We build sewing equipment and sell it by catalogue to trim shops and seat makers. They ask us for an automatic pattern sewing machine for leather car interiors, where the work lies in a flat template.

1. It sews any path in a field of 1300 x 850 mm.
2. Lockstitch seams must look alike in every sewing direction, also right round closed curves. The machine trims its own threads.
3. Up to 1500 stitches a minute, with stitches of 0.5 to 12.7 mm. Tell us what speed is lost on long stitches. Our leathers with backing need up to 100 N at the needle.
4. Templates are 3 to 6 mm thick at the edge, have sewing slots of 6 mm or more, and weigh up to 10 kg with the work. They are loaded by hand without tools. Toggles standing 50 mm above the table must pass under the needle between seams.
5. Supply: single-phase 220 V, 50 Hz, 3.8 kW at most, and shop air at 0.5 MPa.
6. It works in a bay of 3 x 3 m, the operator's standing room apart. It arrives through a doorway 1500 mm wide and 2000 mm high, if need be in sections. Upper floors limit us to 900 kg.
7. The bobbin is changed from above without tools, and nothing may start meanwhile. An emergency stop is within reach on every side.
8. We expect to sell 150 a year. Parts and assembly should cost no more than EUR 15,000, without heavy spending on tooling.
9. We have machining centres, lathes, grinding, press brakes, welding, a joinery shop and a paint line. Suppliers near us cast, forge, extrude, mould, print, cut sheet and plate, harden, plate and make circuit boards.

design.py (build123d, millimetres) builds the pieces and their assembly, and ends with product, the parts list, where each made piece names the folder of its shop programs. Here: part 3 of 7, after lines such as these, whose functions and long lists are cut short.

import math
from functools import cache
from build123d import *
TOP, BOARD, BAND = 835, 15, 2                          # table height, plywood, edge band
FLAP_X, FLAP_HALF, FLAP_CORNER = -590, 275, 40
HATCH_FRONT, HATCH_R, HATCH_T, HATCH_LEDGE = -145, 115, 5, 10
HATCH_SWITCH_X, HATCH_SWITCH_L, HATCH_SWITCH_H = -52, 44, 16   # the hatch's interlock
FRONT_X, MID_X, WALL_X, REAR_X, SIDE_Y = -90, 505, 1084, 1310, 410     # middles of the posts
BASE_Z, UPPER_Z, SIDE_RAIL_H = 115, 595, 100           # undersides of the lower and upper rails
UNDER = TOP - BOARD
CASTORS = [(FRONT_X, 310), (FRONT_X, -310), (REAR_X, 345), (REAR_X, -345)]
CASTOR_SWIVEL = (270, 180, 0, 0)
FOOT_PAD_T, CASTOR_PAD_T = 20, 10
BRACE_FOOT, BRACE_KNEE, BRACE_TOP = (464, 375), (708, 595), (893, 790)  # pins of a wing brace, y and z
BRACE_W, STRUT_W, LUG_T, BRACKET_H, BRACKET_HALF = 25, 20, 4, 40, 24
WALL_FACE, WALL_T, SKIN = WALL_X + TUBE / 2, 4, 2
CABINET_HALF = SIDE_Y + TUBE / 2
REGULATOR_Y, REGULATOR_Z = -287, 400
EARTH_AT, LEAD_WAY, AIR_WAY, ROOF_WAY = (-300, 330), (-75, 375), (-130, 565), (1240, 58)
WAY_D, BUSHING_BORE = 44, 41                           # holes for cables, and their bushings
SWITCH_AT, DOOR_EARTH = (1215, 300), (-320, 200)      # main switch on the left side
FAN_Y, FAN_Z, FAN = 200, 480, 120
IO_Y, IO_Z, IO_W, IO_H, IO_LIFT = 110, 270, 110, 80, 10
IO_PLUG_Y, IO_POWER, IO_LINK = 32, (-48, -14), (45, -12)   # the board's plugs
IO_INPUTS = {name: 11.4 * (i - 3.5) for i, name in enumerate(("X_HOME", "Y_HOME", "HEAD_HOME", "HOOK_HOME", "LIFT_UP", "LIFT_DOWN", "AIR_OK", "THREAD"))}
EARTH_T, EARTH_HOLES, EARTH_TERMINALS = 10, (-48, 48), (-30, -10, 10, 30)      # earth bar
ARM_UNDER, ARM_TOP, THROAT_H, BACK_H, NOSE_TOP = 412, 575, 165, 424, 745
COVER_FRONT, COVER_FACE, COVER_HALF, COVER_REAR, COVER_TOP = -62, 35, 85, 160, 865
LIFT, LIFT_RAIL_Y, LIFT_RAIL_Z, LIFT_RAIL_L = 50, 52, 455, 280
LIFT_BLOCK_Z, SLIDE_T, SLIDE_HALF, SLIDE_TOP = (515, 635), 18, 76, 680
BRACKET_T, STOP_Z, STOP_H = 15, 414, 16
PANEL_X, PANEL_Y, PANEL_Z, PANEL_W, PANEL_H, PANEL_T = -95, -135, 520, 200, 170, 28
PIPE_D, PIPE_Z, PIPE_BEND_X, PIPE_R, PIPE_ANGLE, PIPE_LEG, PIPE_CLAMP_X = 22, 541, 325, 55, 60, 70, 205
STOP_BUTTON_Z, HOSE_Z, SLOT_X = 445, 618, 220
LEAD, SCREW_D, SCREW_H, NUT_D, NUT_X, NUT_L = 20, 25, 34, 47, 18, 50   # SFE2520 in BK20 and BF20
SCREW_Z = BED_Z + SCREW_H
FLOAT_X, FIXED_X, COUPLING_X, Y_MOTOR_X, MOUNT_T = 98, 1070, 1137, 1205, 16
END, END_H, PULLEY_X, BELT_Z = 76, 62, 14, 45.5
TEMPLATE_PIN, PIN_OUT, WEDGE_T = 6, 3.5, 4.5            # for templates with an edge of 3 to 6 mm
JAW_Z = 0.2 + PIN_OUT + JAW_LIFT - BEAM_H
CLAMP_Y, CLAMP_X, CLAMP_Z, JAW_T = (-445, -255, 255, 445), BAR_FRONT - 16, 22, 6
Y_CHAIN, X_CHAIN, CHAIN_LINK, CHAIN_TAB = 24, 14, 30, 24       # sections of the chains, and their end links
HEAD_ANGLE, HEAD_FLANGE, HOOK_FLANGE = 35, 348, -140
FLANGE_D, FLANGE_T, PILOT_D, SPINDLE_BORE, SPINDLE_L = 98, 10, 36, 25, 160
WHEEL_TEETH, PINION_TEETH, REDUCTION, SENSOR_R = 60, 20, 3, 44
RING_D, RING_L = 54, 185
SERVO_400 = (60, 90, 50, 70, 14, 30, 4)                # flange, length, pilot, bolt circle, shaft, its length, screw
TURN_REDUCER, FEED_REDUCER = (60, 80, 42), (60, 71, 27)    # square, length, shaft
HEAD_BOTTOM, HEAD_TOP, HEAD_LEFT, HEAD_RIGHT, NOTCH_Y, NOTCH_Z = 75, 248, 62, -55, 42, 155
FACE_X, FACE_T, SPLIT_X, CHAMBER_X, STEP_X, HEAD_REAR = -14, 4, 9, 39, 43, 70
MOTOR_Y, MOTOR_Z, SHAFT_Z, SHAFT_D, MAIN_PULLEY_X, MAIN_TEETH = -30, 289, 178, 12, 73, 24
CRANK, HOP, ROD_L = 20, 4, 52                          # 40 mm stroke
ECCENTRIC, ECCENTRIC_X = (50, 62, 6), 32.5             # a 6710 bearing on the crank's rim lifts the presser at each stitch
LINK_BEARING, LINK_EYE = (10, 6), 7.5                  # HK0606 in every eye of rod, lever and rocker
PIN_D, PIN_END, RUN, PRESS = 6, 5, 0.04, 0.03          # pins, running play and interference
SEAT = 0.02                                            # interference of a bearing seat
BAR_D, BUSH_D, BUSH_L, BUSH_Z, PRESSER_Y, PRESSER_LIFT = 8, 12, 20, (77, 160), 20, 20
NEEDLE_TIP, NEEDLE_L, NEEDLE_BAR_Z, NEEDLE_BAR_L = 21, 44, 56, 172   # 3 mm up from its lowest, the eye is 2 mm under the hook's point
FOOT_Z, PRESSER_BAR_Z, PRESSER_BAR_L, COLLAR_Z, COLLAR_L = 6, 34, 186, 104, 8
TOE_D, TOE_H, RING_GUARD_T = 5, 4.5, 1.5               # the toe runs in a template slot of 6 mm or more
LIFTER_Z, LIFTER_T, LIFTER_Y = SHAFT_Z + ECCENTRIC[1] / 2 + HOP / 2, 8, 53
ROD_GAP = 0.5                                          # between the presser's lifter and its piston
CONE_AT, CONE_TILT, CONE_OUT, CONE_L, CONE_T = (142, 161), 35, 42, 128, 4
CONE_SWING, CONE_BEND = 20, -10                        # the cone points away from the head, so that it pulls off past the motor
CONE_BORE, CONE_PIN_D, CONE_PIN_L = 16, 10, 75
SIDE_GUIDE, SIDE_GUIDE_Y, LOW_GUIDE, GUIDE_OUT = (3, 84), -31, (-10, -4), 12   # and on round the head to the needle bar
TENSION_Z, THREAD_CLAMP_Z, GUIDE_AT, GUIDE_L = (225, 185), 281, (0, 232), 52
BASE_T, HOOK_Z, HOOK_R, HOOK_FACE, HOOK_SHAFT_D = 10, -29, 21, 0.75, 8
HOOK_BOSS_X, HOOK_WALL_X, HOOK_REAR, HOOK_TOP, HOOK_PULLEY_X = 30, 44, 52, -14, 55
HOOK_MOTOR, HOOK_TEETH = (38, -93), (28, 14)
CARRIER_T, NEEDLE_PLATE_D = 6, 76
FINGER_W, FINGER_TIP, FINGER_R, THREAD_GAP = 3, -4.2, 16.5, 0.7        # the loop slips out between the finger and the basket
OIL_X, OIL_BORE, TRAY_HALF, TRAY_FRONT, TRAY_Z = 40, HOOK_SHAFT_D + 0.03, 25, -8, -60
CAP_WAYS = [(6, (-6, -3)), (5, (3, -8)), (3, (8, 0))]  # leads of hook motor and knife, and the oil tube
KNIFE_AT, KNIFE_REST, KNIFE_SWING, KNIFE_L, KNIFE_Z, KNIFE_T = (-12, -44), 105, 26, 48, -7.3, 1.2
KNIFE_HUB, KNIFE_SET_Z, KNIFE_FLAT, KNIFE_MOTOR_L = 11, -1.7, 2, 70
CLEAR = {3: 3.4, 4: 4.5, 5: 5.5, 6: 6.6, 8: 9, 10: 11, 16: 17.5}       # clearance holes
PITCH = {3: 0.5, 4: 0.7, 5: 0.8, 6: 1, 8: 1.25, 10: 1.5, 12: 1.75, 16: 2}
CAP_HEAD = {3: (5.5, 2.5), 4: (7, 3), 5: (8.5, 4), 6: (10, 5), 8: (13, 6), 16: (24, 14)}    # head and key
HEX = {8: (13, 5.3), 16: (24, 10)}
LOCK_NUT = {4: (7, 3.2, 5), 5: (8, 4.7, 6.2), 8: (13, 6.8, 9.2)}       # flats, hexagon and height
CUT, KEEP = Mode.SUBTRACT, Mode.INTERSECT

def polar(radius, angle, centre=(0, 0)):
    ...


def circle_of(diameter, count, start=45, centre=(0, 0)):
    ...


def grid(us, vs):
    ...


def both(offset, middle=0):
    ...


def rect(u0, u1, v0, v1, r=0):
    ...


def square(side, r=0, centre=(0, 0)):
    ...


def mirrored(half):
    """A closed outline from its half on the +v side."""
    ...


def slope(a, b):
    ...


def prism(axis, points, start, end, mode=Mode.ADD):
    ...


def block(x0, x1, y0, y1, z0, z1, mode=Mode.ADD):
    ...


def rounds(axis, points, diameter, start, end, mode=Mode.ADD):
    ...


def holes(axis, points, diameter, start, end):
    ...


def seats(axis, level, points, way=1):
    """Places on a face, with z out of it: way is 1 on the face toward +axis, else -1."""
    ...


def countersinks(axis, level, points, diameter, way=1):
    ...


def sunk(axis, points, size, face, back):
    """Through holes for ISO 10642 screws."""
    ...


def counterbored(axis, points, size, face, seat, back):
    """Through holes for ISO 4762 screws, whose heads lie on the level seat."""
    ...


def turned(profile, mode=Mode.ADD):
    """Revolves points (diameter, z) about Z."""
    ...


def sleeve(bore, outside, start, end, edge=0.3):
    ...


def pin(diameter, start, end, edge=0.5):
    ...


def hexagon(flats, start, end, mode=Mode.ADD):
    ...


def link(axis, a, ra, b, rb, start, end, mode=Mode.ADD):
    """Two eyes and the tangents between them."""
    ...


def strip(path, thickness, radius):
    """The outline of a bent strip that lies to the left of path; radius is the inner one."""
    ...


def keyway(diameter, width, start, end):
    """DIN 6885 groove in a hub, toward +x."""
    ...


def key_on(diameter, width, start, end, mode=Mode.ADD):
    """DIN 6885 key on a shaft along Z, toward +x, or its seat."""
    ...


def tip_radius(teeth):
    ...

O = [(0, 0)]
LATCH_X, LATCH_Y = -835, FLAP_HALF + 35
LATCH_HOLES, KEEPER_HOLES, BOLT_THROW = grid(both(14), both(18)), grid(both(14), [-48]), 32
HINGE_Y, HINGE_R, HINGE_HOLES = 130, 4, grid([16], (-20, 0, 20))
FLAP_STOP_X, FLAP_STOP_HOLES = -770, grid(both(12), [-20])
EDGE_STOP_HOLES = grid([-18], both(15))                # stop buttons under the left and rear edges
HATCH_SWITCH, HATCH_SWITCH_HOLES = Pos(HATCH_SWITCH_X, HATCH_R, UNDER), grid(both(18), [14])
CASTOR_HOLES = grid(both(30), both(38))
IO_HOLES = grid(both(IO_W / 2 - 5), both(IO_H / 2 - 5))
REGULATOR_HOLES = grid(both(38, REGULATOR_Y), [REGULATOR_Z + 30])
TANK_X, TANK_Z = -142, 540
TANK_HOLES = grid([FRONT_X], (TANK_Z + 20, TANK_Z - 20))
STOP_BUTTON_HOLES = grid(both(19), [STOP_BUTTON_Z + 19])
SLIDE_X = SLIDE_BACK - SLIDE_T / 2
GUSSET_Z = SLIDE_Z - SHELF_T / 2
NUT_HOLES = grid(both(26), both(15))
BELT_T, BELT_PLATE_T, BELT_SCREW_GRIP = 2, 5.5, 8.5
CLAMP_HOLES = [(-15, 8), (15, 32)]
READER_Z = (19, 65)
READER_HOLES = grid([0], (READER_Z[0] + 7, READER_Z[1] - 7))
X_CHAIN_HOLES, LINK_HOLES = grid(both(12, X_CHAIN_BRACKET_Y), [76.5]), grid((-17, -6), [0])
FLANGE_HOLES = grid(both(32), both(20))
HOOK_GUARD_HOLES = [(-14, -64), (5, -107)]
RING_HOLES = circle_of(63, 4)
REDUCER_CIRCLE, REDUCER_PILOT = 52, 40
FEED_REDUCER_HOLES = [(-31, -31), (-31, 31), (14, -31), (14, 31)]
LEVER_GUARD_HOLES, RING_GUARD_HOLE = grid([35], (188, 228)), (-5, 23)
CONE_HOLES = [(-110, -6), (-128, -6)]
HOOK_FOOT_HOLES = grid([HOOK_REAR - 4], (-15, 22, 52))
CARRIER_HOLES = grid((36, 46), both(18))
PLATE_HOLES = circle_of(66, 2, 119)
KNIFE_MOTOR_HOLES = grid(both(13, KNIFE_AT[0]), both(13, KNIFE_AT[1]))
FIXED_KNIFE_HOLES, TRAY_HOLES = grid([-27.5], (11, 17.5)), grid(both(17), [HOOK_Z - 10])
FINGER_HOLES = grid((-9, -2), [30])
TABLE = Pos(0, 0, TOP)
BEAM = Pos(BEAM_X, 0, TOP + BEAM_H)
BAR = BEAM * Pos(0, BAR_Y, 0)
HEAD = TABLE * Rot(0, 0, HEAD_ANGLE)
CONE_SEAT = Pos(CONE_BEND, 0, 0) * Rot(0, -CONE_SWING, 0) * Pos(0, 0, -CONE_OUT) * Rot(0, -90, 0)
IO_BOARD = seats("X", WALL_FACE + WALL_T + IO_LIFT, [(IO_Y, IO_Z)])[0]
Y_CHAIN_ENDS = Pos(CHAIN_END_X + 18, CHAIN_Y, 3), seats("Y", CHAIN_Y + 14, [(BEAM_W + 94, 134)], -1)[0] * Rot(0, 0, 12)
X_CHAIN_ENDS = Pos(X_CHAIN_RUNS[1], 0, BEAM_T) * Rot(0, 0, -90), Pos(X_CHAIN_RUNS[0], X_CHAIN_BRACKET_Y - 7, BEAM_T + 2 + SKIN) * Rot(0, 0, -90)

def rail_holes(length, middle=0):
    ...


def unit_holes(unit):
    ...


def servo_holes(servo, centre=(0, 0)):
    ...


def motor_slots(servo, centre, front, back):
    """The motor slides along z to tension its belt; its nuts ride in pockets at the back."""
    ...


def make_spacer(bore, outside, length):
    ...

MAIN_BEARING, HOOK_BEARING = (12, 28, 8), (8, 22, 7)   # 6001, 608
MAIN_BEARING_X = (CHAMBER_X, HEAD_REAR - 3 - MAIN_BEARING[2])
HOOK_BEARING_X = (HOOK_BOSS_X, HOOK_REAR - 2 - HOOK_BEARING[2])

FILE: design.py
def make_bar_bush():
    return make_spacer(BAR_D, BUSH_D + PRESS, BUSH_L)      # ISO 2795


def make_link_bearing():
    return make_spacer(PIN_D + 0.03, *LINK_BEARING)


def make_main_sleeve():
    return make_spacer(24, MAIN_BEARING[1] - 0.2, MAIN_BEARING_X[1] - MAIN_BEARING_X[0] - MAIN_BEARING[2])


def make_main_spacer():
    return make_spacer(SHAFT_D + 0.2, 16, MAIN_PULLEY_X - MAIN_BEARING_X[1] - MAIN_BEARING[2])


@cache
def make_spring_collar():
    with BuildPart() as p:
        sleeve(BAR_D, 18, 0, COLLAR_L)
        holes("X", [(0, COLLAR_L / 2)], 4, -9, 0)
    return p.part


SPRING = (1.25, 12, 15, 72)                            # 27 N on the work, 53 N lifted; wire, outside, coils, free length
SPRING_L = BUSH_Z[1] - COLLAR_Z - COLLAR_L


@cache
def make_presser_spring():
    with BuildPart() as p:
        rounds("Z", O, SPRING[1], 0, SPRING_L)
        holes("Z", O, SPRING[1] - 2 * SPRING[0], 0, SPRING_L)
    return p.part


@cache
def make_presser_lifter():
    front, back, left = FACE_X + 0.2, CHAMBER_X - 0.2, HEAD_LEFT - 4
    with BuildPart() as p:                             # rides on the eccentric's bearing, between face plate and chamber wall
        prism("Z", [(-9, 12, 3), (7, 12, 3), (7, 47, 3), (ECCENTRIC_X, 47, 3), (ECCENTRIC_X, -6, 2), (back, -6, 2), (back, left, 3), (front, left, 1),
                    (front, 53), (front + 1, 51, 6), (front + 1, 40, 3), (-9, 34, 3)], 0, LIFTER_T)      # set back 1 where it passes the tip of a cone bracket screw
        holes("Z", [(0, PRESSER_Y)], BAR_D, 0, LIFTER_T)
        holes("X", [(PRESSER_Y, LIFTER_T / 2)], 4, -9, 0)
    return p.part


@cache
def make_presser_foot():
    socket, top = PRESSER_BAR_Z - FOOT_Z, TOE_H + 2.5
    with BuildPart() as p:
        prism("X", [(-3.5, TOE_H), (9, TOE_H, 3), (PRESSER_Y + 6, 19, 4), (PRESSER_Y + 6, socket + 14), (PRESSER_Y - 6, socket + 14), (PRESSER_Y - 6, 15, 4),
                    (6, top, 4), (-3.5, top, 1)], -8, 5)
        rounds("Z", O, TOE_D, 0, TOE_H)
        holes("Z", O, 2.6, 0, top)
        holes("Z", [(0, PRESSER_Y)], BAR_D, socket, socket + 14)
        holes("X", [(PRESSER_Y, socket + 7)], 4, -8, 0)
        holes("Y", [RING_GUARD_HOLE], 3, PRESSER_Y - 0.5, PRESSER_Y + 6)
    return p.part


@cache
def make_finger_guard():
    low, back = 8, PRESSER_Y + 6 + RING_GUARD_T
    with BuildPart() as p:                             # a ring round the needle, which rises with the foot
        prism("X", strip([(PRESSER_Y, low), (back, low), (back, RING_GUARD_HOLE[1] + 6)], RING_GUARD_T, RING_GUARD_T), -9, 5)
        rounds("Z", O, 48, low, low + RING_GUARD_T)
        holes("Z", O, 39, low, low + RING_GUARD_T)
        holes("Y", [RING_GUARD_HOLE], CLEAR[3], back - RING_GUARD_T, back)
    return p.part


@cache
def make_cone_bracket():
    bend = (CONE_BEND, 0)
    with BuildPart() as p:
        prism("Y", strip([polar(CONE_OUT, CONE_SWING - 90, bend), bend, (CONE_HOLES[1][0] - 7, 0)], CONE_T, CONE_T), -16, 6)
        with Locations(CONE_SEAT * Pos(0, 0, CONE_T / 2)):
            Cylinder(32, CONE_T)
            Cylinder(CLEAR[5] / 2, CONE_T, mode=CUT)
        holes("Z", CONE_HOLES, CLEAR[4], -CONE_T, 0)
    return p.part


@cache
def make_cone_pin():
    with BuildPart() as p:
        pin(CONE_PIN_D, 0, CONE_PIN_L)
        holes("Z", O, 5, 0, 14)
    return p.part


# ================================================================ hook base
HOOK_BASE_Z = HOOK_FLANGE + BASE_T
HOOK_FLANGE_HOLES = [(y, x) for x, y in FLANGE_HOLES]
CARRIER_Z = HOOK_TOP + CARRIER_T


@cache
def make_hook_base():
    with BuildPart() as p:
        prism("Z", [(-45, -45, 25), (HOOK_REAR + 4, -45, 20), (HOOK_REAR + 4, 72, 6), (20, 72, 15), (-45, 45, 25)], 0, BASE_T)
        holes("Z", O, PILOT_D, 0, BASE_T)
        holes("Z", HOOK_FLANGE_HOLES, CLEAR[6], 0, BASE_T)
        counterbored("Z", HOOK_FOOT_HOLES, 4, 0, 5, BASE_T)
    return p.part


@cache
def make_hook_housing():
    axis = [(0, HOOK_Z)]
    with BuildPart() as p:
        prism("X", [(-24, HOOK_BASE_Z), (70, HOOK_BASE_Z), (70, -58, 8), (24, -44, 8), (24, HOOK_TOP), (-24, HOOK_TOP)], HOOK_WALL_X, HOOK_REAR)
        prism("X", [(-24, HOOK_TOP), (-24, HOOK_Z - 17, 8), (24, HOOK_Z - 17, 8), (24, HOOK_TOP)], HOOK_BOSS_X, HOOK_WALL_X)
        holes("X", axis, HOOK_BEARING[1] - SEAT, HOOK_BOSS_X, HOOK_BEARING_X[1] + HOOK_BEARING[2])
        countersinks("X", HOOK_BOSS_X, axis, HOOK_BEARING[1] + 1, -1)
        holes("X", axis, 18, HOOK_BOSS_X, HOOK_REAR)
        motor_slots(SERVO_400, HOOK_MOTOR, HOOK_WALL_X, HOOK_REAR)
        holes("Y", [(OIL_X, HOOK_Z)], 5, -24, 0)       # oil port
        holes("X", TRAY_HOLES, 3, HOOK_BOSS_X, HOOK_BOSS_X + 9)
        holes("X", HOOK_GUARD_HOLES, 3, HOOK_WALL_X, HOOK_REAR)
        holes("Z", HOOK_FOOT_HOLES, 4, HOOK_BASE_Z, HOOK_BASE_Z + 10)
        holes("Z", CARRIER_HOLES, 4, HOOK_TOP - 11, HOOK_TOP)
    return p.part


@cache
def make_hook_guard():
    axis, depth = (0, HOOK_Z), HOOK_PULLEY_X + 17 - HOOK_REAR
    with BuildPart() as p:
        link("X", axis, 16.5, HOOK_MOTOR, 27.5, 0, depth)
        chamfer(p.faces().sort_by(Axis.X)[-1].edges(), 1.5)
        for ear, root in zip(HOOK_GUARD_HOLES, (axis, HOOK_MOTOR)):
            link("X", ear, 5, root, 12, 0, 3)
        rounds("X", [HOOK_MOTOR], 24, depth, depth + 5)        # over the motor's shaft
        link("X", axis, 14.5, HOOK_MOTOR, 25.5, 0, depth - 2, CUT)
        holes("X", [HOOK_MOTOR], 20, 0, depth + 3)
        holes("X", HOOK_GUARD_HOLES, CLEAR[3], 0, 3)
    return p.part


HOOK_HUB_X, HOOK_SHAFT_END = 19, HOOK_PULLEY_X + 14


@cache
def make_hook_shaft():
    with BuildPart() as p:
        pin(HOOK_SHAFT_D, HOOK_HUB_X, HOOK_SHAFT_END)
        holes("Z", O, 2.5, HOOK_HUB_X, OIL_X + 2)      # takes oil from the ring once a turn, and leads it into the hook
        holes("X", [(0, OIL_X)], 1.5, -HOOK_SHAFT_D / 2, 0)
    return p.part


@cache
def make_hook_sleeve():
    outside, half = HOOK_BEARING[1] - SEAT - RUN, HOOK_BEARING_X[1] - OIL_X
    with BuildPart() as p:                             # spaces the outer rings, and feeds oil to the shaft
        pin(outside, -half, half, 0.3)
        holes("Z", O, OIL_BORE, -half, half)
        for side in (1, -1):                           # clear of the inner rings
            holes("Z", O, 18, side * half, side * (half - 0.5))
        holes("X", O, 2, -outside / 2, 0)
    return p.part


@cache
def make_oil_tray():
    with BuildPart() as p:                             # catches what the hook throws off, in a felt that is changed through the hatch
        prism("Z", rect(TRAY_FRONT, HOOK_BOSS_X, *both(TRAY_HALF), 3), TRAY_Z, HOOK_TOP - 4)
        prism("Z", rect(TRAY_FRONT + 2, HOOK_BOSS_X - 2, *both(TRAY_HALF - 2), 1), TRAY_Z + 2, HOOK_TOP, CUT)
        block(TRAY_FRONT, 0, *both(TRAY_HALF - 2), HOOK_Z - HOOK_R - 1.5, HOOK_TOP, CUT)
        block(HOOK_HUB_X + 1, HOOK_BOSS_X, *both(TRAY_HALF), HOOK_Z - 5, HOOK_TOP, CUT)
        holes("X", [(0, HOOK_Z)], HOOK_BEARING[1], HOOK_HUB_X, HOOK_BOSS_X)
        holes("X", TRAY_HOLES, CLEAR[3], HOOK_HUB_X, HOOK_BOSS_X)
    return p.part


def make_hook_spacer():
    return make_spacer(HOOK_SHAFT_D + 0.2, 12, HOOK_PULLEY_X - HOOK_BEARING_X[1] - HOOK_BEARING[2])


@cache
def make_plate_carrier():
    with BuildPart() as p:
        prism("Z", [(-32, -64, 6), (10, -64, 6), (HOOK_REAR, -26, 6), (HOOK_REAR, 26, 6), (20, 38, 10), (-32, 38, 6)], HOOK_TOP, CARRIER_Z)
        rounds("Z", PLATE_HOLES, 9, CARRIER_Z, -HATCH_T)
        prism("Z", rect(-22, HOOK_BOSS_X - 2, *both(HOOK_R + 1), 4), HOOK_TOP, CARRIER_Z, CUT)
        holes("Z", PLATE_HOLES, 3, HOOK_TOP, -HATCH_T)
        holes("Z", [KNIFE_AT], 22.1, HOOK_TOP, CARRIER_Z)
        prism("Z", rect(KNIFE_AT[0] - 1, KNIFE_AT[0] + 9, -70, KNIFE_AT[1]), HOOK_TOP + 2.5, CARRIER_Z, CUT)      # way to the knife's set screw
        sunk("Z", KNIFE_MOTOR_HOLES, 3, CARRIER_Z, HOOK_TOP)
        sunk("Z", CARRIER_HOLES, 4, CARRIER_Z, HOOK_TOP)
        holes("Z", FINGER_HOLES, 3, HOOK_TOP, CARRIER_Z)
    return p.part


@cache
def make_basket_finger():
    half, arm = FINGER_W / 2, HOOK_Z + FINGER_R - HOOK_TOP
    with BuildPart() as p:                             # steps up over the bobbin case, and holds the basket alone
        prism("Z", [(-13, 35, 2), (-13, 17), (-8, 17), (-8, 25, 3), (2, 25, 1), (2, 35, 2)], -SKIN, 0)
        block(-13, -8, 17, HOOK_R + 0.5, 0, arm)
        prism("Z", [(-13, HOOK_R + 0.5), (-13, -half, 3), (FINGER_TIP, -half, 1), (FINGER_TIP, half, 1), (-8, half, 1.5), (-8, HOOK_R + 0.5)], arm, arm + 3)
        holes("Z", FINGER_HOLES, CLEAR[3], -SKIN, 0)
    return p.part


@cache
def make_needle_plate():
    with BuildPart() as p:
        pin(NEEDLE_PLATE_D, -HATCH_T, 0, 0.4)
        holes("Z", O, 2.4, -HATCH_T, 0)
        sunk("Z", PLATE_HOLES, 3, 0, -HATCH_T)
        holes("Z", FIXED_KNIFE_HOLES, 3, -HATCH_T, 0)
    return p.part


KNIFE_EDGE, KNIFE_BEVEL, BARB_Y, BARB_FROM = -11, 30, -10, 44.4
LEAF_T, LEAF_L, LEAF_Y, LEAF_SET = 0.5, 12, (-3, 5), 0.2       # the fixed knife is bent 0.2 further than it sits: 6 N on the moving one
LEAF_TIP = KNIFE_Z + KNIFE_T + HATCH_T - LEAF_SET


@cache
def make_fixed_knife():
    edge, root = (KNIFE_EDGE, LEAF_TIP), KNIFE_EDGE - LEAF_L
    ramp = polar(2, 180 - KNIFE_BEVEL, edge)
    with BuildPart() as p:
        prism("Y", strip([(root - 8, -LEAF_T), (root, -LEAF_T), edge], LEAF_T, 3), *LEAF_Y)
        prism("Z", [(root - 8, 0), (root - 1, 0), (root - 1, 21, 2), (root - 8, 21, 2)], -LEAF_T, 0)
        prism("Y", [edge, ramp, (KNIFE_EDGE + 1, ramp[1])], *LEAF_Y, CUT)
        holes("Z", FIXED_KNIFE_HOLES, CLEAR[3], -LEAF_T, 0)
    return p.part


@cache
def make_moving_knife():
    """Swinging out, its point parts the loop: the needle's leg passes inside, the work's leg and the bobbin thread drop behind the barb.
    Swinging back, the barb draws these two under the fixed knife, which rides on the blade all the way."""
    run = KNIFE_T / math.tan(math.radians(KNIFE_BEVEL))
    with BuildPart() as p:
        prism("Z", [(-6, -6, 6), (8, -6), (40.2, -4, 1.5), (38.7, -12, 3), (40, -19.3, 0.2), (KNIFE_L - 1, -14.3, 3), (KNIFE_L, BARB_Y), (43.3, BARB_Y, 0.75),
                    (45.5, 0, 35), (43.3, 10, 1), (39.5, 9, 1), (40.2, 4, 1.5), (8, 6), (-6, 6, 6)], 0, KNIFE_T)
        prism("X", [(BARB_Y, KNIFE_T), (BARB_Y, 0), (BARB_Y - run, 0)], BARB_FROM, KNIFE_L, CUT)
        rounds("Z", O, KNIFE_HUB, -4, 0)
        holes("Z", O, 5, -4, KNIFE_T)
        holes("X", [(0, KNIFE_SET_Z)], 3, -KNIFE_HUB / 2, 0)
    return p.part


@cache
def make_io_board():
    with BuildPart() as p:                             # switches the valves and reads the sensors
        prism("Z", rect(*both(IO_W / 2), *both(IO_H / 2), 2), 0, 1.6)
        holes("Z", IO_HOLES, 3.2, 0, 1.6)
    return p.part


# ================================================================ standard parts
def shank(size, length):
    turned([(0, 0), (size, 0), (size, 0.12 * size - length), (0.76 * size, -length), (0, -length)])


@cache
def make_cap_screw(size, length):
    head, key = CAP_HEAD[size]
    with BuildPart() as p:                             # ISO 4762
        shank(size, length)
        turned([(0, 0), (head, 0), (head, 0.9 * size), (head - 0.2 * size, size), (0, size)])
        hexagon(key, 0.45 * size, size, CUT)
    return p.part


@cache
def make_button_screw(size, length):
    head = 1.9 * size
    with BuildPart() as p:                             # ISO 7380
        shank(size, length)
        turned([(0, 0), (head, 0), (head, 0.08 * size), (1.55 * size, 0.35 * size), (0.8 * size, 0.55 * size), (0, 0.55 * size)])
        hexagon(0.62 * size, 0.15 * size, size, CUT)
    return p.part


@cache
def make_sunk_screw(size, length):
    with BuildPart() as p:                             # ISO 10642
        shank(size, length)
        turned([(0, 0), (2.24 * size, 0), (size, -0.62 * size), (0, -0.62 * size)])
        hexagon(0.64 * size, -0.4 * size, 0, CUT)
    return p.part


@cache
def make_wood_screw(size, length):
    with BuildPart() as p:
        turned([(0, 0), (2 * size, 0), (size, -size / 2), (size, 1.2 * size - length), (0.3, -length), (0, -length)])
    return p.part


@cache
def make_set_screw(size, length):
    with BuildPart() as p:                             # ISO 4026
        shank(size, length)
        hexagon(size / 2, -0.39 * length, 0, CUT)
    return p.part


@cache
def make_hex_bolt(size, length):
    with BuildPart() as p:                             # ISO 4017
        shank(size, length)
        hexagon(HEX[size][0], 0, HEX[size][1])
    return p.part


@cache
def make_nut(size, height, flats=0):
    with BuildPart() as p:
        hexagon(flats or HEX[size][0], 0, height)
        holes("Z", O, size, 0, height)
    return p.part


@cache
def make_lock_nut(size):
    flats, body, height = LOCK_NUT[size]
    with BuildPart() as p:                             # ISO 10511
        hexagon(flats, 0, body)
        turned([(0, body), (0.94 * flats, body), (0.8 * flats, height), (0, height)])
        holes("Z", O, size, 0, height)
    return p.part


@cache
def make_dowel(size, length):
    with BuildPart() as p:                             # ISO 2338
        pin(size, 0, length, 0.1 * size)
    return p.part


@cache
def make_key(diameter, width, start, end):
    with BuildPart() as p:                             # DIN 6885
        key_on(diameter, width, start, end)
    return p.part


def make_inner_ring(bore, outside, width):
    return make_spacer(bore, bore + 0.32 * (outside - bore), width)


def make_outer_ring(bore, outside, width):
    return make_spacer(bore + 0.32 * (outside - bore) + 0.2, outside, width)


@cache
def make_locknut():
    with BuildPart() as p:                             # KM9
        sleeve(45, 65, 0, 10, 0.5)
        with PolarLocations(32.5, 4):
            Box(5, 6, 30, mode=CUT)
    return p.part


@cache
def make_pulley(teeth, bore, width, key=0, flanges=2):
    """HTD 5M pulley from z = 0, with its keyway toward +x and its set screw opposite."""
    r = tip_radius(teeth)
    with BuildPart() as p:
        rounds("Z", O, 2 * r, 0, width)
        holes("Z", circle_of(2 * r - 1.2, teeth, 0), 3, 0, width)
        if flanges:
            for start in (0, width - 1.5)[:flanges]:
                rounds("Z", O, 2 * r + 5, start, start + 1.5)
            holes("X", [(0, width / 2)], 4, -r, 0)
        else:
            holes("Z", [(0, -SENSOR_R + 3)], 4, 0, width)      # the home flag is a screw
        holes("Z", O, bore, 0, width)
        if key:
            keyway(bore, key, 0, width)
    return p.part


@cache
def make_belt(teeth, other, centres, width):
    with BuildPart() as p:                             # teeth left off
        link("Z", (0, 0), tip_radius(teeth) + BELT_T, (centres, 0), tip_radius(other) + BELT_T, *both(width / 2))
        link("Z", (0, 0), tip_radius(teeth), (centres, 0), tip_radius(other), *both(width / 2), CUT)
    return p.part


def rail_section(rail, play=0):
    w, h = rail[0] / 2 + play, rail[1] + play
    half = [(0, w), (0.3 * h, w), (0.42 * h, w - 2.5), (0.6 * h, w - 2.5), (0.72 * h, w), (h - 1, w), (h, w - 1)]
    return [(y, z) for z, y in mirrored(half)]


@cache
def make_rail(rail, length):
    with BuildPart() as p:
        prism("X", rail_section(rail), *both(length / 2))
        counterbored("Z", grid(rail_holes(length), [0]), rail[2], rail[1], 9, 0)
    return p.part


def block_holes(rail):
    return grid(both(rail[7] / 2), both(rail[6] / 2))


@cache
def make_rail_block(rail):
    w, length, h = rail[3:6]
    with BuildPart() as p:
        prism("X", rect(*both(w / 2), 4.5, h, 1), *both(length / 2 - 11))
        prism("X", rect(*both(w / 2 - 0.5), 4.5, h - 0.6, 1), *both(length / 2))       # end caps with wipers
        prism("X", rail_section(rail, 0.04), *both(length / 2), CUT)
        holes("Z", block_holes(rail), rail[2], h - rail[2] - 1, h)
    return p.part


@cache
def make_ball_screw():
    with BuildPart() as p:                             # thread left plain
        turned([(0, FLOAT_X), (19, FLOAT_X), (20, FLOAT_X + 0.5), (20, FLOAT_X + 20), (SCREW_D, FLOAT_X + 20), (SCREW_D, FIXED_X), (20, FIXED_X),
                (20, FIXED_X + 52), (17, FIXED_X + 53), (17, COUPLING_X + 20), (0, COUPLING_X + 20)])
    return p.part


@cache
def make_ball_nut():
    face = NUT_X + NUT_L
    with BuildPart() as p:
        rounds("X", O, 74, face, face + 12)
        block(face, face + 12, -40, 40, *both(24.5), KEEP)
        rounds("X", O, NUT_D, NUT_X, face)
        holes("X", O, SCREW_D + 0.1, NUT_X, face + 12)
        holes("X", NUT_HOLES, CLEAR[6], face, face + 12)
    return p.part


@cache
def make_screw_support(length, bolts):
    with BuildPart() as p:                             # BK20, BF20
        prism("X", [(-44, -SCREW_H), (44, -SCREW_H), (44, 16), (26, 16), (26, 26), (-26, 26), (-26, 16), (-44, 16)], 0, length)
        holes("X", O, 30.1, 0, length)
        holes("Z", grid(bolts, both(35)), CLEAR[8], -SCREW_H, 16)
    return p.part


@cache
def make_support_ring(length, locked):
    with BuildPart() as p:
        sleeve(20 - PRESS, 30, 0, length + locked * 0.5)
        if locked:
            prism("Z", square(34, 6), length + 0.5, length + 15)
            holes("Z", O, 20, length, length + 15)
    return p.part


@cache
def make_coupling():
    with BuildPart() as p:
        turned([(17, 0), (40, 0), (40, 17), (34, 17), (34, 33), (40, 33), (40, 50), (19, 50), (19, 25), (17, 25)])
        keyway(19, 6, 25, 50)
    return p.part


def servo_key(servo):
    return (6 if servo[4] > 17 else 5, servo[5] - 22, servo[5] - 2)


@cache
def make_servo(servo):
    """From the flange's face, with the shaft toward +z and the plug toward +x."""
    side, length, pilot, circle, shaft, _, screw = servo
    flat = (circle / 2 - 5.2) * math.sqrt(2) - side / 2
    body = mirrored([(side / 2, flat, 2), (flat, side / 2, 2), (-flat, side / 2, 2), (-side / 2, flat, 2)])
    with BuildPart() as p:
        prism("Z", square(side, 5), -8, 0)
        prism("Z", body, 26 - length, -8)
        turned([(0, 26 - length), (side - 3, 26 - length), (side - 3, -length, 5), (0, -length)])      # encoder
        rounds("Z", O, pilot, 0, 3)
        block(0, side / 2 + 7, *both(9), 28 - length, 50 - length)
        holes("Z", O, shaft + 0.1, -40, 3)
        holes("Z", servo_holes(servo), CLEAR[screw], -8, 0)
    return p.part


@cache
def make_servo_rotor(servo):
    with BuildPart() as p:
        pin(servo[4], -39.9, servo[5])
        key_on(servo[4], *servo_key(servo))
    return p.part


@cache
def make_reducer(reducer):
    """From the output face, with the shaft toward +z."""
    side, length, _ = reducer
    with BuildPart() as p:
        prism("Z", square(side, 5), -length, 0)
        if reducer == FEED_REDUCER:
            prism("Z", square(END, 5), -40, 0)
        rounds("Z", O, REDUCER_PILOT, 0, 3)
        holes("Z", O, SERVO_400[2], -length, 3.5 - length)
        holes("Z", O, 26.1, -length, 32 - length)
        holes("Z", O, 14.1, -length, 3)
        holes("Z", servo_holes(SERVO_400), 4, -length, 12 - length)
        if reducer == FEED_REDUCER:
            counterbored("Z", FEED_REDUCER_HOLES, 5, -length, -11, 0)
        else:
            holes("Z", circle_of(REDUCER_CIRCLE, 4), 5, -12, 0)
    return p.part


@cache
def make_reducer_input():
    with BuildPart() as p:
        sleeve(SERVO_400[4], 26, 4, 31.9)
        keyway(SERVO_400[4], 5, 4, 32)
    return p.part


@cache
def make_reducer_output(reducer):
    with BuildPart() as p:
        pin(14, 32.2 - reducer[1], reducer[2])
        key_on(14, 5, reducer[2] - 20, reducer[2] - 2)
    return p.part


@cache
def make_slip_ring():
    with BuildPart() as p:
        turned([(SPINDLE_BORE + 0.1, 0), (72, 0), (72, 5), (RING_D, 5), (RING_D, RING_L, 3), (0, RING_L), (0, 40), (SPINDLE_BORE + 0.1, 40)])
        holes("Z", RING_HOLES, CLEAR[4], 0, 5)
    return p.part


@cache
def make_slip_ring_rotor():
    with BuildPart() as p:
        pin(SPINDLE_BORE - RUN, -25, 39.9)
    return p.part


@cache
def make_sensor(length, size=8):
    with BuildPart() as p:                             # a threaded barrel, its face at z = 0
        pin(size, -length, 0, 0.3)
    return p.part


@cache
def make_buffer(diameter, height, size, stud):
    with BuildPart() as p:
        turned([(0, 0), (diameter, 0), (diameter, height, 1.5), (0, height)])
        shank(size, stud)
    return p.part


@cache
def make_lift_cylinder():
    with BuildPart() as p:
        prism("Z", square(64, 8), 0, 88)
        holes("Z", O, 50, 12, 76)
        holes("Z", O, 16.1, 0, 12)
        counterbored("Z", grid(both(24), both(24)), 6, 88, 78, 0)
    return p.part

LIFT_ROD = NOSE_TOP + BRACKET_T - SLIDE_TOP


@cache
def make_lift_piston():
    with BuildPart() as p:
        turned([(0, -LIFT_ROD - 15), (10, -LIFT_ROD - 15), (10, -LIFT_ROD), (16, -LIFT_ROD), (16, 17), (49.9, 17), (49.9, 76 - LIFT), (0, 76 - LIFT)])
    return p.part


@cache
def make_clamp_cylinder():
    with BuildPart() as p:
        prism("Z", rect(*both(16), *both(21), 3), 0, 40)
        holes("Z", O, 20, 8, 30)
        holes("Z", O, 10.1, 0, 8)
        counterbored("X", CLAMP_HOLES, 4, -16, -8.5, 16)
        rounds("Z", grid([8], both(12)), 9, 40, 52)    # push-in tees
    return p.part


CLAMP_ROD = CLAMP_Z - JAW_Z - JAW_T


@cache
def make_clamp_piston():
    with BuildPart() as p:
        turned([(5, -CLAMP_ROD), (10, -CLAMP_ROD), (10, 23), (19.9, 23), (19.9, 30), (0, 30), (0, 12 - CLAMP_ROD), (5, 12 - CLAMP_ROD)])
    return p.part


@cache
def make_presser_cylinder():
    with BuildPart() as p:
        turned([(5.1, 10), (10, 10), (10, 0), (18, 0), (18, -46, 2), (8, -46), (8, -62), (0, -62), (0, -40), (16, -40), (16, -10), (5.1, -10)])
    return p.part


PRESSER_ROD = LIFTER_Z - HOP - ROD_GAP - NOTCH_Z


@cache
def make_presser_piston():
    with BuildPart() as p:
        turned([(0, -40), (15.9, -40), (15.9, -10 - PRESSER_LIFT), (5, -10 - PRESSER_LIFT), (5, PRESSER_ROD), (0, PRESSER_ROD)])
    return p.part


@cache
def make_needle():
    with BuildPart() as p:
        turned([(0, 0), (0.2, 0), (1.3, 4), (1.3, 27), (2, 30), (2, NEEDLE_L), (0, NEEDLE_L)])
        holes("X", [(0, 5)], 0.6, -1, 1)
    return p.part


@cache
def make_hook():
    with BuildPart() as p:                             # the rim is cut away to a point, which meets the needle 207 degrees after its top
        turned([(36.1, HOOK_FACE), (2 * HOOK_R, HOOK_FACE), (2 * HOOK_R, HOOK_HUB_X), (18, HOOK_HUB_X), (18, HOOK_BOSS_X - 1), (12, HOOK_BOSS_X - 1), (12, HOOK_BOSS_X), (HOOK_SHAFT_D, HOOK_BOSS_X),
                (HOOK_SHAFT_D, HOOK_HUB_X - 2), (36.1, HOOK_HUB_X - 2), (36.1, 9.1), (38.6, 9.1), (38.6, 6.9), (36.1, 6.9)])
        prism("X", [(12, 0), (HOOK_R, 0), (HOOK_R, 6), (19, 6)], -HOOK_R, HOOK_R, CUT)
        holes("X", [(0, HOOK_HUB_X + 5)], 4, -9, 0)
        block(-18.8, 0, *both(0.5), 9, HOOK_HUB_X - 1.3, CUT)      # oil way from the shaft to the race
    return p.part


@cache
def make_hook_basket():
    with BuildPart() as p:
        turned([(31, 1), (36, 1), (36, 7), (38.5, 7), (38.5, 9), (36, 9), (36, 16.9), (0, 16.9), (0, 1), (2, 1), (3, 2), (2.2, 2), (2.2, 3), (3, 3), (3, 15.5), (31, 15.5)])
        block(*both(5), 15.8, 17.2, -2, 2)             # a bridge round the needle, with the finger's notch in front
        block(*both(7), 15.8, 20, -6, -1.5)
        block(*both(2), 15, 21, -1.5, 1, CUT)
        block(*both(FINGER_W / 2 + THREAD_GAP), 15, 21, -6, FINGER_TIP + THREAD_GAP, CUT)
    return p.part


@cache
def make_bobbin_case():
    with BuildPart() as p:
        turned([(3, 1), (31, 1), (31, 15.5), (29, 15.5), (29, 5.2), (6, 5.2), (6, 15.5), (3, 15.5)])
        prism("Z", rect(-3, 13, *both(3), 2), 0, 1)    # latch lever
        block(-2, -1.1, *both(1.5), 2, 2.9)            # its sprung slide lies in the groove of the basket's post
    return p.part


@cache
def make_bobbin():
    with BuildPart() as p:
        turned([(6.1, 5.3), (28, 5.3), (28, 6), (25, 6), (25, 14.7), (28, 14.7), (28, 15.4), (6.1, 15.4)])
    return p.part


@cache
def make_stepper():
    with BuildPart() as p:                             # NEMA 14, with its gearhead
        prism("Z", square(35, 4), -KNIFE_MOTOR_L, 0)
        rounds("Z", O, 22, 0, 2)
        block(-23.5, 0, *both(8), -KNIFE_MOTOR_L, 10 - KNIFE_MOTOR_L)      # socket
        holes("Z", O, 5.1, -20, 2)
        holes("Z", grid(both(13), both(13)), 3, -5, 0)
    return p.part


@cache
def make_stepper_rotor():
    with BuildPart() as p:
        pin(5, -19.9, KNIFE_Z + KNIFE_T - HOOK_TOP, 0.3)
        block(-3, -KNIFE_FLAT, -3, 3, 2.2, 10, CUT)
    return p.part


@cache
def make_tensioner():
    with BuildPart() as p:
        shank(6, 8)
        turned([(0, 0), (20, 0), (20, 6), (22, 6), (22, 7), (8, 9), (22, 11), (22, 12), (13, 12), (10, 22), (17, 22), (17, 28, 2), (0, 28)])
    return p.part


@cache
def make_thread_clamp():
    with BuildPart() as p:
        shank(6, 8)
        turned([(0, 0), (20, 0), (20, 18, 2), (6, 18), (6, 22), (14, 22), (14, 26), (8, 26), (8, 34), (0, 34)])
    return p.part


@cache
def make_loop_guide():
    with BuildPart() as p:
        shank(4, 10)
        rounds("Z", O, 3, 0, GUIDE_OUT - 4)
        with Locations(Pos(0, 0, GUIDE_OUT) * Rot(0, 90, 0)):
            Torus(4, 1.2)
    return p.part


@cache
def make_thread_guide():
    with BuildPart() as p:
        shank(4, 4)
        rounds("Z", O, 7, 0, 3)
        rounds("Z", O, 3, 3, GUIDE_L - 5)
        with Locations(Pos(0, 0, GUIDE_L) * Rot(0, 90, 0)):
            Torus(5, 1.5)
    return p.part


@cache
def make_thread_cone():
    with BuildPart() as p:
        turned([(CONE_BORE, 0), (68, 0), (68, 5), (64, 8), (56, CONE_L - 16, 4), (24, CONE_L - 10), (22, CONE_L), (CONE_BORE, CONE_L)])
    return p.part


@cache
def make_cone_sleeve():
    with BuildPart() as p:                             # the cone pulls off it with some 30 N
        sleeve(CONE_PIN_D - 0.2, CONE_BORE + 1.6, 5, CONE_PIN_L - 5, 1.5)
    return p.part


@cache
def make_bar_guide():
    with BuildPart() as p:                             # lays the thread in the needle's long groove
        sleeve(BAR_D - RUN - PRESS, BAR_D + 1.4, 0, 3, 0.1)
        block(-4.6, -2, *both(1.8), -3, 0)
        holes("X", [(0, -1.5)], 1.6, -5, 0)
    return p.part


@cache
def make_template_pin():
    with BuildPart() as p:
        turned([(0, -PIN_OUT), (TEMPLATE_PIN / 2, -PIN_OUT), (TEMPLATE_PIN, 2 - PIN_OUT), (TEMPLATE_PIN, JAW_T - 0.5), (TEMPLATE_PIN - 1, JAW_T), (0, JAW_T)])
    return p.part


@cache
def make_oil_fitting():
    with BuildPart() as p:
        shank(5, 4)
        hexagon(7, 0, 5)
        rounds("Z", O, 6.5, 5, 14)
        holes("Z", O, 2, -4, 14)
    return p.part


@cache
def make_tray_felt():
    with BuildPart() as p:
        prism("Z", rect(TRAY_FRONT + 2, HOOK_BOSS_X - 2, *both(TRAY_HALF - 2), 1), 0, 4)
    return p.part


@cache
def make_spindle_cap():
    with BuildPart() as p:                             # keeps oil and lint out of the slip ring
        turned([(0, -6), (PILOT_D + 0.4, -6), (PILOT_D + 0.4, 0), (PILOT_D + 6, 0), (PILOT_D + 6, 3, 2), (0, 3)])
        for d, place in CAP_WAYS:
            holes("Z", [place], d, -6, 3)
    return p.part


@cache
def make_chain_end(size):
    with BuildPart() as p:
        prism("X", rect(*both(size / 2), 0, size, 2), 0, CHAIN_LINK)
        prism("X", rect(*both(size / 2 - 2), 2, size - 2), 0, CHAIN_LINK, CUT)
        prism("Z", rect(-CHAIN_TAB, 5, *both(size / 2 - 2), 2), 0, 2)
        holes("Z", LINK_HOLES, CLEAR[3], 0, 2)
    return p.part


@cache
def make_earth_bar():
    with BuildPart() as p:
        block(*both(55), *both(6), 0, EARTH_T)
        rounds("Z", grid(EARTH_TERMINALS, [0]), 8, EARTH_T, EARTH_T + 4)
        holes("Y", grid(EARTH_TERMINALS, [EARTH_T / 2]), 5, *both(6))
        holes("Z", grid(EARTH_HOLES, [0]), CLEAR[5], 0, EARTH_T)
    return p.part


@cache
def make_plug(hole, head, sheet):
    with BuildPart() as p:
        turned([(0, -sheet), (hole + 0.1, -sheet), (hole + 0.1, 0), (head, 0), (head, 2, 1), (0, 2)])
    return p.part


@cache
def make_bushing():
    with BuildPart() as p:
        turned([(BUSHING_BORE, -4), (WAY_D + 0.1, -4), (WAY_D + 0.1, 0), (WAY_D + 5, 0), (WAY_D + 5, 1.5), (BUSHING_BORE, 1.5, 1)])
    return p.part


SCREEN, KEYS = (0, 22, 152, 92), grid((-63, -21, 21, 63), [-58])


@cache
def make_touch_panel():
    socket = [(0, PIPE_Z - PANEL_Z)]
    with BuildPart() as p:
        prism("Z", rect(*both(PANEL_W / 2), *both(PANEL_H / 2), 10), 0, PANEL_T)
        fillet(p.edges().group_by(Axis.Z)[-1], 3)
        prism("Z", rect(*both(SCREEN[2] / 2), *both(SCREEN[3] / 2, SCREEN[1]), 2), PANEL_T - 3, PANEL_T, CUT)
        holes("Z", KEYS, 24, PANEL_T - 3, PANEL_T)
        rounds("Z", socket, 38, -28, 0)
        holes("Z", socket, PIPE_D, -28, -5)
        holes("Y", [(0, -17)], 6, socket[0][1], socket[0][1] + 19)
    return p.part


@cache
def make_screen():
    with BuildPart() as p:
        prism("Z", rect(*both(SCREEN[2] / 2), *both(SCREEN[3] / 2, SCREEN[1]), 2), PANEL_T - 3, PANEL_T - 1)
    return p.part


@cache
def make_panel_key():
    with BuildPart() as p:
        turned([(0, -3), (24, -3), (24, 3), (19, 3), (19, 5, 1), (0, 5)])
    return p.part


STOP_BOX_THREADS = [(y, z - STOP_BUTTON_Z) for y, z in STOP_BUTTON_HOLES]


@cache
def make_stop_box():
    with BuildPart() as p:
        prism("Z", square(50, 4), 0, 22)
        holes("Z", STOP_BOX_THREADS, 3, 0, 8)
    return p.part


@cache
def make_edge_stop_box():
    with BuildPart() as p:
        prism("X", square(50, 4, (0, -25)), 0, 22)
        prism("Z", rect(-30, 10, *both(21), 3), -2, 0)
        leaf_holes(EDGE_STOP_HOLES)
    return p.part


@cache
def make_stop_button():
    with BuildPart() as p:
        turned([(0, 22), (18, 22), (18, 28), (32, 28), (32, 36, 5), (0, 38)])
    return p.part


@cache
def make_hatch_switch():
    half = HATCH_SWITCH_L / 2
    with BuildPart() as p:                             # the hatch's weight holds its plunger down
        prism("Z", rect(*both(7), *both(half), 2), -HATCH_SWITCH_H, 0)
        prism("Z", rect(*both(25), 0, half, 3), -2, 0)
        rounds("Z", [(0, 5 - half)], 5, 0, BOARD - HATCH_T)
        leaf_holes(HATCH_SWITCH_HOLES)
    return p.part


@cache
def make_scanner():
    with BuildPart() as p:
        prism("Z", rect(*both(28), *both(25), 6), 0, 64)
        fillet(p.edges().group_by(Axis.Z)[-1], 3)
        rounds("Z", [(10, -10)], 12, 64, 74)
        holes("Z", grid(both(18), [0]), 3, 0, 8)
    return p.part


@cache
def make_tag_reader():
    with BuildPart() as p:
        prism("X", rect(*both(14), *READER_Z, 3), -16, 0)
        counterbored("X", READER_HOLES, 4, -16, -11, 0)
    return p.part


@cache
def make_levelling_foot():
    with BuildPart() as p:
        turned([(0, 12), (80, 12), (80, 26, 6), (34, 38), (22, 44), (22, 54), (16, 54), (16, BASE_Z + 20), (0, BASE_Z + 20)])
    return p.part


@cache
def make_foot_sole():
    with BuildPart() as p:
        pin(78, 0, 12, 2)
    return p.part


CASTOR_AXLE = (24, -62)


@cache
def make_castor_fork():
    with BuildPart() as p:
        prism("Y", [(-26, -14), (30, -14), (40, -70, 8), (14, -74, 8)], *both(22))
        block(-40, 60, *both(18), -80, -19, CUT)
        rounds("Z", O, 58, -14, -8)
    return p.part


@cache
def make_castor_plate():
    with BuildPart() as p:
        rounds("Z", O, 60, -8, -4)
        prism("Z", rect(*both(40), *both(48), 8), -4, 0)
        holes("Z", CASTOR_HOLES, CLEAR[8], -4, 0)
    return p.part


@cache
def make_castor_wheel():
    with BuildPart() as p:
        turned([(0, -18), (20, -18), (20, -16), (76, -16, 7), (76, 16, 7), (20, 16), (20, 18), (0, 18)])
    return p.part


def barrel(start, end, screws):
    prism("Z", rect(*both(20), start, end, 3), -2, 0)
    prism("Y", rect(*both(7), -15, -2, 3), start, end)
    holes("Y", [(0, -8)], 9.3, start, end)
    leaf_holes(screws)


def leaf_holes(screws):
    holes("Z", screws, 4.4, -2, 0)
    countersinks("Z", -2, screws, 8, -1)


@cache
def make_latch():
    with BuildPart() as p:
        barrel(*both(26), LATCH_HOLES)
        prism("Z", rect(*both(3.1), *both(BOLT_THROW / 2 + 3)), -15, -8, CUT)
    return p.part


@cache
def make_latch_bolt():
    with BuildPart() as p:
        rounds("Y", [(0, -8)], 9, -62, 20)
        chamfer(p.faces().sort_by(Axis.Y)[0].edges(), 2)
        rounds("Z", [(0, -BOLT_THROW / 2)], 6, -24, -8)
        rounds("Z", [(0, -BOLT_THROW / 2)], 11, -34, -24)
    return p.part


@cache
def make_keeper():
    with BuildPart() as p:
        barrel(-58, -38, KEEPER_HOLES)
    return p.part


@cache
def make_hinge_leaf(fixed):
    """Toward +x from the hinge's pin; the fixed leaf carries the pin."""
    with BuildPart() as p:
        block(HINGE_R + 0.5, 26, *both(30), -2, 0)
        for start, end in ((-30, -15), (15, 30)) if fixed else (both(14.8),):
            rounds("Y", [(0, -HINGE_R)], 2 * HINGE_R, start, end)
            block(0, HINGE_R + 0.5, start, end, -2, 0)
        rounds("Y", [(0, -HINGE_R)], 4 if fixed else 4.1, *both(15), Mode.ADD if fixed else CUT)
        leaf_holes(HINGE_HOLES)
    return p.part


@cache
def make_main_switch():
    with BuildPart() as p:                             # behind the sheet, with its shaft toward +z
        prism("Z", square(48, 4), -55, 0)
        rounds("Z", O, 6, 0, 20)
        holes("Z", grid(both(18), [0]), 4, -10, 0)
    return p.part


@cache
def make_switch_knob():
    with BuildPart() as p:
        rounds("Z", O, 26, 0, 8)
        prism("Z", rect(*both(5), *both(22), 4), 2, 24)
        holes("Z", O, 6 - PRESS, 0, 17)
    return p.part


@cache
def make_wall_unit(w, h, depth):
    with BuildPart() as p:
        prism("Z", rect(*both(w / 2), *both(h / 2 + 14), 3), 0, 2)
        prism("Z", rect(*both(w / 2), *both(h / 2), 2), 2, depth - 10)
        for side in (1, -1):                           # plug strips
            block(*both(w / 2 - 5), *both(h / 6, side * h / 4), depth - 10, depth)
        holes("Z", unit_holes((w, h, depth, O)), CLEAR[4], 0, 2)
    return p.part


@cache
def make_regulator():
    with BuildPart() as p:
        block(-2, 0, *both(46), 18, 42)
        prism("Z", rect(-52, -2, *both(25), 5), -25, 30)
        with Locations((-28, 0)):
            Cylinder(19, 58, align=(Align.CENTER, Align.CENTER, Align.MIN))
            Cylinder(15, 88, align=(Align.CENTER, Align.CENTER, Align.MIN))
        rounds("X", [(0, 5)], 36, -64, -52)            # gauge
        rounds("Y", [(-28, 0)], 14, *both(40))
        holes("X", [(y - REGULATOR_Y, z - REGULATOR_Z) for y, z in REGULATOR_HOLES], CLEAR[4], -2, 0)
    return p.part


@cache
def make_filter_bowl():
    with BuildPart() as p:
        turned([(0, -25), (40, -25), (40, -118, 10), (14, -118), (14, -138), (0, -138)])
    return p.part


@cache
def make_oil_tank():
    with BuildPart() as p:
        prism("Z", rect(-52, 32, -42, 0, 6), -55, 40)
        rounds("Z", [(-25, -21)], 28, 40, 52)
        block(20, 64, -3, 0, -32, 32)
        holes("Y", [(x - TANK_X, z - TANK_Z) for x, z in TANK_HOLES], CLEAR[5], -3, 0)
    return p.part


@cache
def make_fan():
    with BuildPart() as p:
        prism("Z", square(FAN, 6), 0, 25)
        holes("Z", O, FAN - 6, 2, 25)
        holes("Z", circle_of(72, 4), 40, 0, 2)
        rounds("Z", O, 40, 0, 24)
        with PolarLocations(36, 7):
            with Locations(Pos(0, 0, 14) * Rot(40, 0, 0)):
                Box(38, 22, 1.5)
        holes("Z", grid(both(52.5), both(52.5)), 4, 0, 25)
    return p.part


@cache
def make_standoff():
    with BuildPart() as p:
        hexagon(5.5, 0, IO_LIFT)
        shank(3, 5)
        holes("Z", O, 3, 3, IO_LIFT)
    return p.part


@cache
def make_gland():
    with BuildPart() as p:                             # M20 x 1.5
        hexagon(24, 0, 5)
        turned([(10.5, -10), (20, -10), (20, 5), (23, 5), (23, 19, 5), (10.5, 19)])
        holes("Z", O, 10.5, -10, 19)
    return p.part


# ================================================================ assembly
ALONG_SCREW = seats("X", 0, [(0, SCREW_Z)])[0]
BANDS = TABLE * Pos(0, 0, -BOARD / 2)
FRONT_POSTS = [Pos(FRONT_X, s * SIDE_Y, BASE_Z) * Rot(0, 0, 90 - 90 * s) for s in (-1, 1)]
CASTOR_FORKS = [Pos(x, y, BASE_Z - CASTOR_PAD_T) * Rot(0, 0, turn) for (x, y), turn in zip(CASTORS, CASTOR_SWIVEL)]
LATCHES = [Pos(LATCH_X, s * LATCH_Y, UNDER) * Rot(0, 0, 90 - 90 * s) for s in (1, -1)]
HINGES = [Pos(FLAP_X, y, UNDER) for y in both(HINGE_Y)]
FLAP_STOPS = [Pos(FLAP_STOP_X, s * FLAP_HALF, UNDER) * Rot(0, 0, 90 - 90 * s) for s in (1, -1)]
FLAP_RANGE = (0, 96.3)                                 # from level to the short bearers' ends
EARTH_BAR = seats("X", WALL_FACE + WALL_T, [EARTH_AT])[0]
Y_LINKS, X_LINKS = (TABLE * Y_CHAIN_ENDS[0], BEAM * Y_CHAIN_ENDS[1]), (BEAM * X_CHAIN_ENDS[0], BAR * X_CHAIN_ENDS[1])
SWITCH = seats("Y", CABINET_HALF, [SWITCH_AT])[0]
BRACE_PINS = [(BRACE_W / 2 + LUG_T, BRACE_FOOT), (BRACE_W / 2, BRACE_KNEE), (BRACE_W / 2, BRACE_TOP)]
PIPE = TABLE * Pos(0, PANEL_Y, PIPE_Z)
GUSSETS = [TABLE * seats("Y", s * SLIDE_HALF, [(SLIDE_X, GUSSET_Z)], s)[0] * Rot(0, 0, turn) for s, turn in ((1, 180), (-1, 90))]
STOP_BOX = TABLE * seats("X", COVER_FRONT, [(0, STOP_BUTTON_Z)], -1)[0] * Rot(0, 0, 180)


def hinged(x, start, toward):
    """The place of a link in the head, in the plane x."""
    return HEAD * seats("X", x, [start])[0] * Rot(0, 0, slope(start, toward))


def point(frame, *at):
    return list((frame * Pos(*at)).position)


def heading(frame, *way):
    return [a - b for a, b in zip(point(frame, *way), point(frame, 0, 0, 0))]


def copies(name, last, first=1):
    return [f"{name}-{i}" for i in range(first, last + 1)]


def put(names, way, travel):
    return {"put": names, "from": way, "travel": travel}


def tapped(d, start, end, pitch=0):
    return {"male": False, "d": d, "pitch": pitch or PITCH[d], "from": start, "to": end}


def stud(d, start, end, pitch=0):
    return {**tapped(d, start, end, pitch), "male": True}


def block_threads(rail):
    return [tapped(rail[2], (x, y, rail[5]), (x, y, rail[5] - rail[2] - 1)) for x, y in block_holes(rail)]


def reducer_threads(reducer):
    back = [tapped(4, (x, y, -reducer[1]), (x, y, 12 - reducer[1])) for x, y in servo_holes(SERVO_400)]
    return back + [tapped(5, (x, y, 0), (x, y, -12)) for x, y in circle_of(REDUCER_CIRCLE, 4) if reducer == TURN_REDUCER]


def hinge(name, on, frame, way=(0, 0, 1), at=(0, 0, 0), **more):
    return {"name": name, "type": "hinge", "on": on, "moves": name, "at": point(frame, *at), "axis": heading(frame, *way), **more}


def slide(name, on, moves, at, axis, low, high):
    return {"name": name, "type": "slide", "on": on, "moves": moves, "at": at, "axis": axis, "range": [low, high]}


def lead(d, *stops, finish="black rubber"):
    """A cable along straight runs with bends between them; a name gives the body of the points after it."""
    points = []
    for stop in stops:
        if isinstance(stop, str):
            body = stop
        else:
            points.append((body, Vector(stop)))
    runs = [b[1] - a[1] for a, b in zip(points, points[1:])]
    through = [[points[0][0], list(points[0][1]), list(runs[0].normalized())]]
    for i, (body, here) in enumerate(points[1:-1]):
        before, after = runs[i], runs[i + 1]
        reach = min(3.3 * d * math.tan(math.radians(before.get_angle(after) / 2)) + 1,
                    before.length * (0.49 if i else 0.95), after.length * (0.49 if i < len(runs) - 2 else 0.95))
        through += [[body, list(here + run.normalized() * side * reach), list(run.normalized())] for run, side in ((before, -1), (after, 1))]
    return {"d": d, "finish": finish, "through": through + [[points[-1][0], list(points[-1][1]), list(runs[-1].normalized())]]}


def on(frame, *points):
    return [point(frame, *p) for p in points]


def plug(unit, which=0, strip=1, shift=0, out=30):
    """On a wall unit's upper (1) or lower (-1) plug strip, and a point straight out from it."""
    _, h, depth, places = unit
    y, z = places[which]
    return [(WALL_FACE + WALL_T + depth + reach, y + shift, z + strip * h / 4) for reach in (0, out)]


def jumper(d, start, end, *between, finish="black rubber"):
    """From one plug to another in the cabinet, in a plane before both."""
    x = max(start[1][0], end[1][0], *(p[0] for p in between))
    return lead(d, "frame", start[0], (x, *start[0][1:]), *[(x, *p[1:]) for p in between], (x, *end[0][1:]), end[0], finish=finish)


def board_plug(x, y, out=60):
    return on(IO_BOARD, (x, y, 1.6), (x, y, out))


def board_input(name, out=60):
    return board_plug(IO_INPUTS[name], IO_PLUG_Y, out)
